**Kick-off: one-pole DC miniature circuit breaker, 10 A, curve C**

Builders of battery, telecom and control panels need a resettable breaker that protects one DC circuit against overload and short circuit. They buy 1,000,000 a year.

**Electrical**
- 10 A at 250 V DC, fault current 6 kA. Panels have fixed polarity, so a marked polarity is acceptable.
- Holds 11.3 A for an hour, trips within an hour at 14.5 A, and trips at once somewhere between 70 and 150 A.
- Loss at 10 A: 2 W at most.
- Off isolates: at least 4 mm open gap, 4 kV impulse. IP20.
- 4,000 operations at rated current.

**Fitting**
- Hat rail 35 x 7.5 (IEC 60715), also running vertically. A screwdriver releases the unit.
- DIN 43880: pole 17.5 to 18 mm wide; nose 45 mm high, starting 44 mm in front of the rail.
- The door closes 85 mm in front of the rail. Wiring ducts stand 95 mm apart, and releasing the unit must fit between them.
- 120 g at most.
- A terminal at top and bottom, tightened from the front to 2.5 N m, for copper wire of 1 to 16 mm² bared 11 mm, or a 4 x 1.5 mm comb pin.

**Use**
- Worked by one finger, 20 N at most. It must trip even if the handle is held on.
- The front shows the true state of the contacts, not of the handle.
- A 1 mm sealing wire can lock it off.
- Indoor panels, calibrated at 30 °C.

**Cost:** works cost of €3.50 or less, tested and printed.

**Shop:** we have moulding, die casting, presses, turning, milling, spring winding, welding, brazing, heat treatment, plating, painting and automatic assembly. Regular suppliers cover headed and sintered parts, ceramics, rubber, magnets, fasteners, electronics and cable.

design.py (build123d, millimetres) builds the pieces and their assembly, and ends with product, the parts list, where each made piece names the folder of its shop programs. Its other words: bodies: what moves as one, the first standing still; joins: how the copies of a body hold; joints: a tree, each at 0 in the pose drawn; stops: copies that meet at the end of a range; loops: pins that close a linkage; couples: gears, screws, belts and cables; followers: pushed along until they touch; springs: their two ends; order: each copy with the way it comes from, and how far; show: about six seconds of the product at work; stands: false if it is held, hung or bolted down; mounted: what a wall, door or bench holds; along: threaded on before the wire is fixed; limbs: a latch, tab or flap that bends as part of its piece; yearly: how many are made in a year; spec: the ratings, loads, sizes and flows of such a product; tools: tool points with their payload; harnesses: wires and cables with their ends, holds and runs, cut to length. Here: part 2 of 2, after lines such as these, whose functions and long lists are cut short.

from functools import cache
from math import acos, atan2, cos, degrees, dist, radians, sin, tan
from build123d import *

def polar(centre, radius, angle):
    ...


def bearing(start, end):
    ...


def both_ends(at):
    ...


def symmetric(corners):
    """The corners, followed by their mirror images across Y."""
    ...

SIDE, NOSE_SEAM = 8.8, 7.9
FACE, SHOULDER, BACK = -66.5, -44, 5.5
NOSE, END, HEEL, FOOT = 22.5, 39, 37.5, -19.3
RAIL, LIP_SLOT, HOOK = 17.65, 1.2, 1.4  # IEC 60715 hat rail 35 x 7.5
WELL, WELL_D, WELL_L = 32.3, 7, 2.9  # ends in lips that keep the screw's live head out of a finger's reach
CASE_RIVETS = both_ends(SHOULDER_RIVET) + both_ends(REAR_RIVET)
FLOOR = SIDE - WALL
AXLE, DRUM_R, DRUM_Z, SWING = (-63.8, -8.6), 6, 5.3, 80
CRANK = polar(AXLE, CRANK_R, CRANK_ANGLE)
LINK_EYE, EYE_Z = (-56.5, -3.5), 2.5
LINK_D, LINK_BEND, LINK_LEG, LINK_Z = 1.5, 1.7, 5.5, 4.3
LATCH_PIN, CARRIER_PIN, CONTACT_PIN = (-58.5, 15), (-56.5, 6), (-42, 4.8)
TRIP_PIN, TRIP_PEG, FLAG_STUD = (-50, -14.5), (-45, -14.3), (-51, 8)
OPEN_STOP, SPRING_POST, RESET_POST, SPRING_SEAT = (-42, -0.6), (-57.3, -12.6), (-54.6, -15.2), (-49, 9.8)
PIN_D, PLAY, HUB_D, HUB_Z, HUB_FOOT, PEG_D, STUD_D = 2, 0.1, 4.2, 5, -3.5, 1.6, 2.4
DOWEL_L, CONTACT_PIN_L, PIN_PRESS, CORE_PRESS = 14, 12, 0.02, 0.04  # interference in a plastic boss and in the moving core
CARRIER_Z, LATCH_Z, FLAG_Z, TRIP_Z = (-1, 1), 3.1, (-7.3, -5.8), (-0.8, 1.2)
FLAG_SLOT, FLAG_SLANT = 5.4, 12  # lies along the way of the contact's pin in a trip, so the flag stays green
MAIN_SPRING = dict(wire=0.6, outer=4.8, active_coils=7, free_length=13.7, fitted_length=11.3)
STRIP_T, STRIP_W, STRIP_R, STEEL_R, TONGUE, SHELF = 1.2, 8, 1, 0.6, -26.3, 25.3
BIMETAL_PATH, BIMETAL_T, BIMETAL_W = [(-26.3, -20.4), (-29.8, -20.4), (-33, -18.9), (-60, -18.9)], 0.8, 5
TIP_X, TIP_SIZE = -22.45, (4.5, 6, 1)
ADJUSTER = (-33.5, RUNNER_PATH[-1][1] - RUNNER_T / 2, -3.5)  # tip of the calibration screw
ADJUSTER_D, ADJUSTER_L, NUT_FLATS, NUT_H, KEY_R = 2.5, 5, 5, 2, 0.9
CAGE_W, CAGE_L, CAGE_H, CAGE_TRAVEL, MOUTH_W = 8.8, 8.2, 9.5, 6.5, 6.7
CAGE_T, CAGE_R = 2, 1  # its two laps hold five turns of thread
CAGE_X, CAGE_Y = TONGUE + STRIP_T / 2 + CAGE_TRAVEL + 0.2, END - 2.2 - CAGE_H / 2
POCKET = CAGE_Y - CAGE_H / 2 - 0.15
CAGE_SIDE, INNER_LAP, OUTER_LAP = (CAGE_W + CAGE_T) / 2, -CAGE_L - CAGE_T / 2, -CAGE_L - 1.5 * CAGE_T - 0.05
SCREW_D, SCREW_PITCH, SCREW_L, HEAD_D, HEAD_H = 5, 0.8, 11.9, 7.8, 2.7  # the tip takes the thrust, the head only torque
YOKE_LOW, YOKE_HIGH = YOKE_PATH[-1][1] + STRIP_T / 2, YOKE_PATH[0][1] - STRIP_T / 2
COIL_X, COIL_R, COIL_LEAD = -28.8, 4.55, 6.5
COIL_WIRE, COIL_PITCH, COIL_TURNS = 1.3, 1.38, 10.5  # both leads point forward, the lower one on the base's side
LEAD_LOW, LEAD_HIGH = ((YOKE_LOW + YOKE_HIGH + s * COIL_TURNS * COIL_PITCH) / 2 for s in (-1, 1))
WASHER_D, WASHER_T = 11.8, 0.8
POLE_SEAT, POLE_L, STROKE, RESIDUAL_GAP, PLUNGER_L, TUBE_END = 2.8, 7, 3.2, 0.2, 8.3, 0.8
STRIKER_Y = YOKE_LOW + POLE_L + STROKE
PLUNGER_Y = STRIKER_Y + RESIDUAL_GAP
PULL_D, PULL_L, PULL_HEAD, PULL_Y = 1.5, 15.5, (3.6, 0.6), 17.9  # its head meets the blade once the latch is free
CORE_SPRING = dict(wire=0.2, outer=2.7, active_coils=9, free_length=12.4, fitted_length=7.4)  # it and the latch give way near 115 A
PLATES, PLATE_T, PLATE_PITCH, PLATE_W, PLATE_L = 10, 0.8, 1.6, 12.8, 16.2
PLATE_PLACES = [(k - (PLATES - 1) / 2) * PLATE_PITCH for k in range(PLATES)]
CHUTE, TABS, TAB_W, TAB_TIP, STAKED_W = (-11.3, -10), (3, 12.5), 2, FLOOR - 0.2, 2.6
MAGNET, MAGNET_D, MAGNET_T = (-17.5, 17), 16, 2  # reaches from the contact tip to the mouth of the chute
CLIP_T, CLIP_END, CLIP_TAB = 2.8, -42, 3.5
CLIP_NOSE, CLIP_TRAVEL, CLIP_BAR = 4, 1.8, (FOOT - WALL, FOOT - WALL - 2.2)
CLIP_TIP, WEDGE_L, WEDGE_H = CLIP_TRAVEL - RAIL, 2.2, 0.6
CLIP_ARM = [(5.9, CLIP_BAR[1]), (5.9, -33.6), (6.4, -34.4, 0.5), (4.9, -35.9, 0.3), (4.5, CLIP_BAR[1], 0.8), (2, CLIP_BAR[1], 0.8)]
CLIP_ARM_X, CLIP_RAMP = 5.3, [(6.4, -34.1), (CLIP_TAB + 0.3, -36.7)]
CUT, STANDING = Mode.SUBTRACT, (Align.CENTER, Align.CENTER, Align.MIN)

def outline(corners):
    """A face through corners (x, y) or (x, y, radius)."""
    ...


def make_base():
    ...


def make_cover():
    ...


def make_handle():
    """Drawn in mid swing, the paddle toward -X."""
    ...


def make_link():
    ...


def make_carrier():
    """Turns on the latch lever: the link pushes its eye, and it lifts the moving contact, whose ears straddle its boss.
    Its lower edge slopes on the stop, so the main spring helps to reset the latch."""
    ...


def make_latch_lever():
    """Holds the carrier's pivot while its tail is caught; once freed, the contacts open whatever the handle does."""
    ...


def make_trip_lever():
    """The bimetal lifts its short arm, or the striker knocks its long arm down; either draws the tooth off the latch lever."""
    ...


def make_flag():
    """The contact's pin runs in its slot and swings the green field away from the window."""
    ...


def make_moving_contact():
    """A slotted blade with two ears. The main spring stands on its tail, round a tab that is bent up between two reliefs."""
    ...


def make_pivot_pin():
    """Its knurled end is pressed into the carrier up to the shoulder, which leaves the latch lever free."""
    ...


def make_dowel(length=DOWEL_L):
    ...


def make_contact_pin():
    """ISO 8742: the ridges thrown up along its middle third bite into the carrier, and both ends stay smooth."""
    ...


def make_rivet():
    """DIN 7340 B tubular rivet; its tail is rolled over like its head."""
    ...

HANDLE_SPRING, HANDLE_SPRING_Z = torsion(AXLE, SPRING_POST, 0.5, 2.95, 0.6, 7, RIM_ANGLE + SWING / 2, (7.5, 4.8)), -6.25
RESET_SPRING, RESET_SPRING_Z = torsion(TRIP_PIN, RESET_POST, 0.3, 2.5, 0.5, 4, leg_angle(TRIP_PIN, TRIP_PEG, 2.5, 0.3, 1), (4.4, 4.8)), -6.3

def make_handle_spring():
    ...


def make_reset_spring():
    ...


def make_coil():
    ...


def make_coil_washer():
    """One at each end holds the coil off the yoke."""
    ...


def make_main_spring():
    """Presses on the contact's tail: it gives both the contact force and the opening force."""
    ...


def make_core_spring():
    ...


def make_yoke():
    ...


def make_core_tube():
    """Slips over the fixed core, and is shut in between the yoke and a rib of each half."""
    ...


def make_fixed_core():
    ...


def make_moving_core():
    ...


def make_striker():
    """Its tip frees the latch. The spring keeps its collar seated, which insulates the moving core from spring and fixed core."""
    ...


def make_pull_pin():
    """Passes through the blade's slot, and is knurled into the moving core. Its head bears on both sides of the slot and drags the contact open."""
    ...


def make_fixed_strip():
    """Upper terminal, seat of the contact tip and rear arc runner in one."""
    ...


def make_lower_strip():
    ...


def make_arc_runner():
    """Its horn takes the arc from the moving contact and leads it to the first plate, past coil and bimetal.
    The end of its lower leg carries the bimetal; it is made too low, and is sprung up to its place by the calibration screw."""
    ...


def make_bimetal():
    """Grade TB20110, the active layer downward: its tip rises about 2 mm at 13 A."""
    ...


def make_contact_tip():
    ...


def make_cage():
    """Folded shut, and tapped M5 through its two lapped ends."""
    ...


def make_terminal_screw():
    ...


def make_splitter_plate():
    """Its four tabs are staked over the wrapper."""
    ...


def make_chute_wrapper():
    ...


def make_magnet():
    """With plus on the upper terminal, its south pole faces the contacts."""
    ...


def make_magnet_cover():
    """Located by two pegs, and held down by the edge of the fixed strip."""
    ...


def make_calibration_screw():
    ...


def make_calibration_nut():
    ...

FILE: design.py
def make_rail_clip():
    """Drawn as seen from the wall. Its two arms ride on ramps in the foot and push it back up."""
    top, bottom = CLIP_BAR
    with BuildPart() as clip:
        with BuildSketch():
            add(outline(symmetric([(CLIP_NOSE, CLIP_TIP), (CLIP_NOSE, top), (FLOOR - 0.2, top), (FLOOR - 0.2, bottom), *CLIP_ARM,
                                   (CLIP_ARM[-1][0], -36), (CLIP_TAB, -37.3), (CLIP_TAB, CLIP_END, 1)])))
            with Locations((0, CLIP_END + 2.1)):
                Rectangle(4.4, 1.6, mode=CUT)
        extrude(amount=CLIP_T)
        chamfer(clip.edges().group_by(Axis.Y)[-1].sort_by(Axis.Z)[-1], 2.3, 2, reference=clip.faces().sort_by(Axis.Y)[-1])
        with BuildSketch(Plane.YZ):
            add(outline([(CLIP_TIP, 0), (CLIP_TIP - WEDGE_L, 0), (CLIP_TIP - WEDGE_L, -WEDGE_H)]))
        extrude(amount=CLIP_NOSE, both=True)
    return clip.part


def point(at, z=0):
    """A point of the side view in the product's frame."""
    return [z, at[0], at[1] - CLIP_END]


def place(at=(0, 0), z=0, angle=0):
    return Pos(point(at, z)) * Plane.YZ.location * Rot(Z=angle)


def upright(x, y, z=0):
    return place((x, y), z) * Rot(X=-90)


def spring_tips(spring, centre, z):
    start, end = spring["start"], spring["start"] - spring["angle"]
    return [point(polar(polar(centre, spring["radius"], start), spring["legs"][0], start + 90), z),
            point(polar(polar(centre, spring["radius"], end), spring["legs"][1], end - 90), z + spring["pitch"] * spring["angle"] / 360)]


SCREW_X = TONGUE - STRIP_T / 2 - SCREW_L

if __name__ == "__main__":
    rivet, dowel, plate = make_rivet(), make_dowel(), make_splitter_plate()
    cage, screw, washer = make_cage(), make_terminal_screw(), make_coil_washer()
    assembly = Compound(children=[
        place() * make_base(),  # Base-1
        place() * make_cover(),  # Cover-1
        *[place(at) * rivet for at in [AXLE, *CASE_RIVETS]],  # Rivet
        place(AXLE, 0, SWING / 2) * make_handle(),  # Handle-1
        place(AXLE, HANDLE_SPRING_Z) * make_handle_spring(),  # Handle spring-1
        place(CRANK, LINK_Z, bearing(CRANK, LINK_EYE)) * make_link(),  # Link-1
        place(CARRIER_PIN) * make_carrier(),  # Carrier-1
        place(LATCH_PIN) * make_latch_lever(),  # Latch lever-1
        place(TRIP_PIN) * make_trip_lever(),  # Trip lever-1
        place(TRIP_PIN, RESET_SPRING_Z) * make_reset_spring(),  # Reset spring-1
        place(FLAG_STUD) * make_flag(),  # Flag-1
        *[place(at, -DOWEL_L / 2) * dowel for at in (LATCH_PIN, TRIP_PIN)],  # Dowel
        place(CARRIER_PIN, HUB_Z + PLAY) * make_pivot_pin(),  # Pivot pin-1
        place(CONTACT_PIN, -DOWEL_L / 2) * make_contact_pin(),  # Contact pin-1
        place(CONTACT_PIN) * make_moving_contact(),  # Moving contact-1
        upright(*SPRING_SEAT) * make_main_spring(),  # Main spring-1
        place() * make_fixed_strip(),  # Fixed strip-1
        upright(TIP_X, SHELF - STRIP_T / 2) * make_contact_tip(),  # Contact tip-1
        place() * make_lower_strip(),  # Lower strip-1
        place() * make_arc_runner(),  # Arc runner-1
        place() * make_bimetal(),  # Bimetal-1
        place() * make_yoke(),  # Yoke-1
        upright(COIL_X, LEAD_LOW) * make_coil(),  # Coil-1
        *[upright(COIL_X, y) * washer for y in (YOKE_LOW, YOKE_HIGH - WASHER_T)],  # Coil washer
        upright(COIL_X, YOKE_LOW) * make_core_tube(),  # Core tube-1
        upright(COIL_X, YOKE_LOW) * make_fixed_core(),  # Fixed core-1
        upright(COIL_X, PLUNGER_Y) * make_moving_core(),  # Moving core-1
        upright(COIL_X, STRIKER_Y - CORE_SPRING["fitted_length"]) * make_core_spring(),  # Core spring-1
        place((COIL_X, STRIKER_Y)) * make_striker(),  # Striker-1
        upright(COIL_X, PULL_Y) * make_pull_pin(),  # Pull pin-1
        place(CHUTE) * Rot(Y=90) * make_chute_wrapper(),  # Chute wrapper-1
        *[place(CHUTE) * Rot(Y=90) * Pos(Z=z) * plate for z in PLATE_PLACES],  # Splitter plate
        place(MAGNET, -FLOOR) * make_magnet(),  # Magnet-1
        place(MAGNET, MAGNET_T - FLOOR) * make_magnet_cover(),  # Magnet cover-1
        *[place((CAGE_X, s * CAGE_Y)) * Rot(X=-90 * s) * cage for s in (1, -1)],  # Cage
        *[place(at) * Rot(Y=-90) * Rot(Z=a) * screw for at, a in zip(both_ends((SCREW_X, WELL)), (80, 22))],  # Terminal screw
        upright(*ADJUSTER) * Pos(Z=-ADJUSTER_L) * Rot(X=180) * make_calibration_screw(),  # Calibration screw-1
        upright(ADJUSTER[0], 1.2 - POCKET, ADJUSTER[2]) * Rot(Z=90) * make_calibration_nut(),  # Calibration nut-1
        place((LIP_SLOT, 0)) * Rot(Y=90) * make_rail_clip(),  # Rail clip-1
    ])

CASE, LEVER, STEEL, HEADED = "PA6-GF30 V0", "PBT-GF30 V0", "steel DC01", "cold-heading steel C10C"
MADE = {
    "Base": (CASE, "#f2f2f2 plastic"), "Cover": (CASE, "#f2f2f2 plastic"), "Handle": (CASE, "#c23848 plastic"),
    "Carrier": (LEVER, "#e6dfc0 plastic"), "Latch lever": (LEVER, "#c23848 plastic"), "Trip lever": (LEVER, "#e6dfc0 plastic"),
    "Flag": (LEVER, "#1c8a4a plastic"), "Core tube": (LEVER, "#e6dfc0 plastic"), "Magnet cover": (LEVER, "#e6dfc0 plastic"),
    "Rail clip": ("acetal (POM)", "#c23848 plastic"), "Chute wrapper": ("vulcanised fibre", "#a82a2a plastic"),
    "Handle spring": ("spring steel", "steel"), "Reset spring": ("spring steel", "steel"), "Main spring": ("spring steel", "steel"),
    "Core spring": ("stainless steel 304", "stainless steel"), "Link": ("stainless steel 304", "stainless steel"),
    "Moving contact": ("copper ETP", "silver"), "Fixed strip": ("copper ETP", "silver"), "Lower strip": ("copper ETP", "silver"),
    "Contact tip": ("silver contact AgSnO2", "silver"), "Coil": ("copper ETP", "copper"), "Bimetal": ("bimetal strip steel", "steel"),
    "Yoke": (STEEL, "copper"), "Arc runner": (STEEL, "copper"), "Splitter plate": (STEEL, "nickel"), "Cage": (STEEL, "zinc steel"),
    "Fixed core": (HEADED, "zinc steel"), "Moving core": (HEADED, "zinc steel"), "Pivot pin": (HEADED, "zinc steel"),
    "Terminal screw": ("bolt steel 23MnB4", "zinc steel"), "Striker": (LEVER, "#e6dfc0 plastic"),
    "Pull pin": ("brass C260", "brass"), "Coil washer": ("vulcanised fibre", "#a82a2a plastic"),
}
BOUGHT = {
    "Rivet": {"bought": "tubular rivet DIN 7340 B 2x0.25x18, nickel-plated", "material": "brass C260", "finish": "nickel", "set": True},
    "Contact pin": {"bought": "centre-grooved pin ISO 8742 2x12, zinc-plated", "material": "steel", "finish": "zinc steel"},
    "Dowel": {"bought": "ISO2338 2x14"}, "Magnet": {"bought": "MAGNET 16x2"},
    "Calibration screw": {"bought": "ISO4026 M2.5x5"}, "Calibration nut": {"bought": "ISO4032 M2.5"},
}
RIGHT, LEFT, UP, DOWN, FRONT, REAR = [1, 0, 0], [-1, 0, 0], [0, 0, 1], [0, 0, -1], [0, -1, 0], [0, 1, 0]
TERMINALS = [(1, "upper", 1), (2, "lower", -1)]
CLIP_ARMS = [("right", 1, "Cover-1"), ("left", -1, "Base-1")]
RIVETS = [f"Rivet-{n}" for n in range(1, 6)]
SPLITTERS = [f"Splitter plate-{n + 1}" for n in range(PLATES)]
LATCH_CAUGHT, LATCH_TRIPPED, LATCH_SWING, DEAD_CENTRE = 2.75, 17.2, 20.6, 60
SCREW_TURN, BRAID_D = 360 * CAGE_TRAVEL / SCREW_PITCH, 1.7
LEAD_WELD, LEAD_WELD_Z = COIL_X - COIL_LEAD + 1.2, COIL_R + COIL_WIRE / 2 + 0.7
SWITCH_ON = [{"move": {"handle": 10, "latch": LATCH_CAUGHT}, "seconds": 0.3}, {"move": {"handle": SWING, "latch": LATCH_CAUGHT}, "seconds": 1}]


def hinge(name, on, at, axis=RIGHT, **more):
    return {"name": name, "type": "hinge", "on": on, "moves": name, "at": point(at), "axis": axis, **more}


def slide(name, at, axis, travel):
    return {"name": name, "type": "slide", "on": "case", "moves": name, "at": point(at), "axis": axis, "range": [0, travel]}


def stop(joint, at, *between):
    return {"joint": joint, "at": at, "between": between}


def spring(copy, body, ends):
    return {"copy": copy, "from": ["case", ends[0]], "to": [body, ends[1]]}


def braid(name, start, end, length, *way):
    """A bare braid, lap-welded at both ends before the current path goes into the case: way is only how it lies."""
    ends = {key: {"on": on, "by": "weld", "at": at, "out": out} for key, (on, at, out) in zip("ab", (start, end))}
    return {"name": name, "after": "@core", "ends": ends, "runs": [["a", length, *way, "b"]],
            "cables": [{"kind": "1x1.5 flex bare copper braid", "d": BRAID_D, "colour": "orange", "from": "a", "to": "b", "cores": [["POLE", "1", "1", "copper", 10]]}]}


def put(*copies, way=RIGHT, travel=25):
    return {"put": copies, "from": way, "travel": travel}


def group(name, first, *steps):
    return {"group": name, "steps": [{"put": [first]}, *steps]}


product = {
    "name": "Single-pole DC miniature circuit breaker, C10, 250 V",
    "yearly": 1000000,
    "pieces": {**{name: {"folder": name.lower().replace(" ", "_"), "material": material, "finish": finish} for name, (material, finish) in MADE.items()}, **BOUGHT},
    "bodies": {
        "case": ["Base-1", "Cover-1"], "handle": ["Handle-1"], "link": ["Link-1"], "latch": ["Latch lever-1"],
        "carrier": ["Carrier-1", "Pivot pin-1", "Contact pin-1"], "contact": ["Moving contact-1"], "flag": ["Flag-1"],
        "trip": ["Trip lever-1"], "striker": ["Moving core-1", "Striker-1", "Pull pin-1"], "clip": ["Rail clip-1"],
        **{f"{end} screw": [f"Terminal screw-{n}"] for n, end, _ in TERMINALS},
        **{f"{end} cage": [f"Cage-{n}"] for n, end, _ in TERMINALS},
    },
    "joins": [
        ["Contact tip-1", "Fixed strip-1", "solder"],  # silver-brazed between electrodes
        *[[copy, "Arc runner-1", "weld"] for copy in ("Yoke-1", "Bimetal-1")],  # spot-welded
        ["Lower strip-1", "Arc runner-1", "solder"],  # silver-brazed between electrodes
        ["Fixed core-1", "Yoke-1", "stake"], *[[copy, "Moving core-1", "press"] for copy in ("Striker-1", "Pull pin-1")],
        ["Calibration screw-1", "Calibration nut-1", "glue"],  # locking lacquer, once calibrated
        *[[copy, "Carrier-1", "press"] for copy in ("Pivot pin-1", "Contact pin-1")], *[[f"Dowel-{n}", "Base-1", "press"] for n in (1, 2)],
        *[[copy, "Chute wrapper-1", "stake"] for copy in SPLITTERS],
        *[[copy, half, "stake"] for copy in RIVETS for half in ("Base-1", "Cover-1")],
    ],
    "joints": [
        hinge("handle", "case", AXLE, LEFT, range=[0, SWING], after={"latch": 0}),  # under load the latch lever settles on its tooth, at LATCH_CAUGHT
        hinge("link", "handle", CRANK),
        hinge("latch", "case", LATCH_PIN, range=[0, LATCH_SWING], after={"handle": DEAD_CENTRE, "striker": STROKE}),  # the bimetal frees it too
        hinge("carrier", "latch", CARRIER_PIN),
        hinge("contact", "carrier", CONTACT_PIN, LEFT, range=[0, 20]),
        hinge("flag", "case", FLAG_STUD),
        hinge("trip", "case", TRIP_PIN, LEFT, range=[0, 10]),
        slide("striker", (COIL_X, 0), DOWN, STROKE),
        slide("clip", (LIP_SLOT, FOOT), DOWN, CLIP_TRAVEL),
        *[hinge(f"{end} screw", "case", (SCREW_X, s * WELL), REAR, range=[0, SCREW_TURN]) for _, end, s in TERMINALS],
        *[slide(f"{end} cage", (CAGE_X, s * WELL), FRONT, CAGE_TRAVEL) for _, end, s in TERMINALS],
    ],
    "loops": [
        {"between": ["link", "carrier"], "at": point(LINK_EYE), "axis": RIGHT},
        {"between": ["flag", "carrier"], "type": "slot", "at": point(CONTACT_PIN, sum(FLAG_Z) / 2), "axis": RIGHT, "along": [0, *polar((0, 0), 1, FLAG_SLANT)]},
    ],
    "couples": [{"follows": f"{end} cage", "drive": f"{end} screw", "ratio": SCREW_PITCH / 360, "between": [f"Cage-{n}", f"Terminal screw-{n}"]} for n, end, _ in TERMINALS],
    "limbs": [
        {"name": "bimetal", "of": "Bimetal-1", "box": [[FACE, -NOSE, -SIDE], [BIMETAL_PATH[2][0] - 1, 0, SIDE]],
         "at": point(BIMETAL_PATH[2]), "axis": LEFT, "range": [0, 4]},
        *[{"name": f"{side} clip arm", "of": "Rail clip-1", "box": [[-s * CLIP_ARM_X - 1.4, -HEEL, -1], [-s * CLIP_ARM_X + 1.4, CLIP_BAR[1] - 1, CLIP_T + 1]],
           "at": point((LIP_SLOT, CLIP_BAR[1] - 1), s * CLIP_ARM_X), "axis": [0, s, 0], "range": [0, 12]} for side, s, _ in CLIP_ARMS],
    ],
    "followers": [
        *[{"joint": f"{side} clip arm", "between": [f"{side} clip arm", half], "toward": -1} for side, _, half in CLIP_ARMS],
        {"joint": "contact", "between": ["Moving contact-1", "Contact tip-1", "Carrier-1", "Pull pin-1"], "toward": -1},
        {"joint": "trip", "between": ["Trip lever-1", "Striker-1", "bimetal", "Latch lever-1"], "toward": -1},
    ],
    "stops": [
        stop("handle", 0, "Handle-1", "Base-1"), stop("handle", SWING, "Handle-1", "Base-1"),
        stop("latch", LATCH_SWING, "Carrier-1", "Base-1"),
        stop("striker", 0, "Moving core-1", "Core tube-1"), stop("striker", STROKE, "Striker-1", "Fixed core-1"),
        stop("clip", 0, "Rail clip-1", "Base-1"), stop("clip", CLIP_TRAVEL, "Rail clip-1", "Base-1"),
        *[stop(f"{end} cage", 0, f"Cage-{n}", "Base-1") for n, end, _ in TERMINALS],
        stop("upper cage", CAGE_TRAVEL, "Cage-1", "Fixed strip-1"), stop("lower cage", CAGE_TRAVEL, "Cage-2", "Lower strip-1"),
    ],
    "springs": [
        spring("Handle spring-1", "handle", spring_tips(HANDLE_SPRING, AXLE, HANDLE_SPRING_Z)),
        spring("Reset spring-1", "trip", spring_tips(RESET_SPRING, TRIP_PIN, RESET_SPRING_Z)),
        spring("Main spring-1", "contact", [point(polar(SPRING_SEAT, MAIN_SPRING["fitted_length"], 90)), point(SPRING_SEAT)]),
        spring("Core spring-1", "striker", [point((COIL_X, STRIKER_Y - CORE_SPRING["fitted_length"])), point((COIL_X, STRIKER_Y))]),
    ],
    "harnesses": [
        braid("Contact braid", ("Coil-1", point((LEAD_WELD, LEAD_HIGH), LEAD_WELD_Z), [0.1, -1, -0.2]),
              ("Moving contact-1", point((CONTACT_PIN[0] + 2, SPRING_SEAT[1] + 0.7), 1), [0.6, -0.3, 0.75]),
              37, point((-44, 1.5), 6.3), point((-49.5, 8), 6.3), point((-46, 13.5), 5.8)),
        braid("Bimetal braid", ("Coil-1", point((LEAD_WELD, LEAD_LOW), -LEAD_WELD_Z), [0, -0.6, -0.8]),
              ("bimetal", point((-53, BIMETAL_PATH[-1][1] - BIMETAL_T / 2 - 0.7), -1), [-0.7, 0.7, -0.1]), 24, point((-42.5, -19.5), -5.5)),
    ],
    "order": [
        group("chute", "Chute wrapper-1", put(*SPLITTERS, way=UP)),
        group("core", "Moving core-1", put("Core tube-1", way=UP), put("Moving contact-1", way=UP), put("Pull pin-1", way=UP), put("Striker-1", way=DOWN)),
        group("levers", "Carrier-1", put("Latch lever-1"), put("Pivot pin-1")),
        group("release", "Arc runner-1", put("Bimetal-1", way=UP), put("Lower strip-1", way=DOWN), put("Yoke-1", way=FRONT),
              put("Coil washer-1", "Coil washer-2", way=FRONT), put("Coil-1", way=FRONT),
              put("Fixed core-1", way=UP),  # staked on an anvil that reaches through the yoke and the coil
              put("Core spring-1", way=UP), put("@core", way=UP), put("@levers", way=FRONT), put("Contact pin-1"),
              put("Cage-2", way=DOWN), put("Terminal screw-2", way=FRONT)),
        group("upper terminal", "Fixed strip-1", put("Contact tip-1", way=DOWN), put("Cage-1", way=UP), put("Terminal screw-1", way=FRONT)),
        group("adjuster", "Calibration nut-1", put("Calibration screw-1", way=DOWN)),
        {"put": ["Base-1"]}, put("Dowel-1", "Dowel-2", "Magnet-1"), put("Magnet cover-1"), put("@chute"), put("@upper terminal"),
        put("@adjuster"), put("Flag-1"), put("Handle spring-1"), put("Reset spring-1"), put("@release"), put("Trip lever-1"),
        put("Main spring-1"), put("Handle-1"), put("Link-1"), put("Rail clip-1"), put("Cover-1"), put(*RIVETS, way=LEFT),
    ],
    "show": [
        *SWITCH_ON, {"move": {"striker": STROKE}, "seconds": 0.6},
        {"move": {"latch": LATCH_TRIPPED}, "seconds": 0.5}, {"move": {"striker": 0}, "seconds": 0.4},
        {"move": {"handle": 40, "latch": LATCH_TRIPPED}, "seconds": 0.3}, {"move": {"handle": 0, "latch": 0}, "seconds": 0.4},
        *SWITCH_ON, {**SWITCH_ON[0], "seconds": 0.9}, {"move": {"handle": 0, "latch": 0}, "seconds": 0.3},
    ],
    "stands": False,
    "mounted": ["Base-1"],
    "spec": {
        "size": [2 * SIDE, None, END + 1.3 - CLIP_END],
        "mates": [["Base-1", "DIN foot"], *[[f"Cage-{n}", "comb terminal", point(((TONGUE + CAGE_X) / 2, s * END)), [0, 0, s]] for n, _, s in TERMINALS]],
        "work": [{"drive": "handle", "by": "finger", "out": "carrier", "travel": 12}],
        "swap": {"pull": FRONT, "grip": "Base-1", "release": "clip", "live": False, "tools": True},
        "volts": 250, "amps": 10, "hz": 0, "ka": 6, "bil_kv": 4, "watts_lost": 1.5, "ip": "IP20",  # rated, not type-tested
        "grams": 100,
    },
}
product["pieces"]["Fixed core"]["set"] = True
product["pieces"]["Splitter plate"]["set"] = True
product["pieces"]["Chute wrapper"]["flexible"] = True  # its sides spring apart over the tabs, before these are staked
product["pieces"]["Terminal screw"]["threads"] = [{"male": True, "d": SCREW_D, "pitch": SCREW_PITCH, "from": [0, 0, -SCREW_L], "to": [0, 0, -1]}]
product["pieces"]["Cage"]["threads"] = [{"male": False, "d": SCREW_D, "pitch": SCREW_PITCH, "from": [-CAGE_L, 0, 0], "to": [OUTER_LAP - CAGE_T / 2, 0, 0]}]
product["pieces"]["Rail clip"]["flexible"] = True  # only its two preloaded arms flex
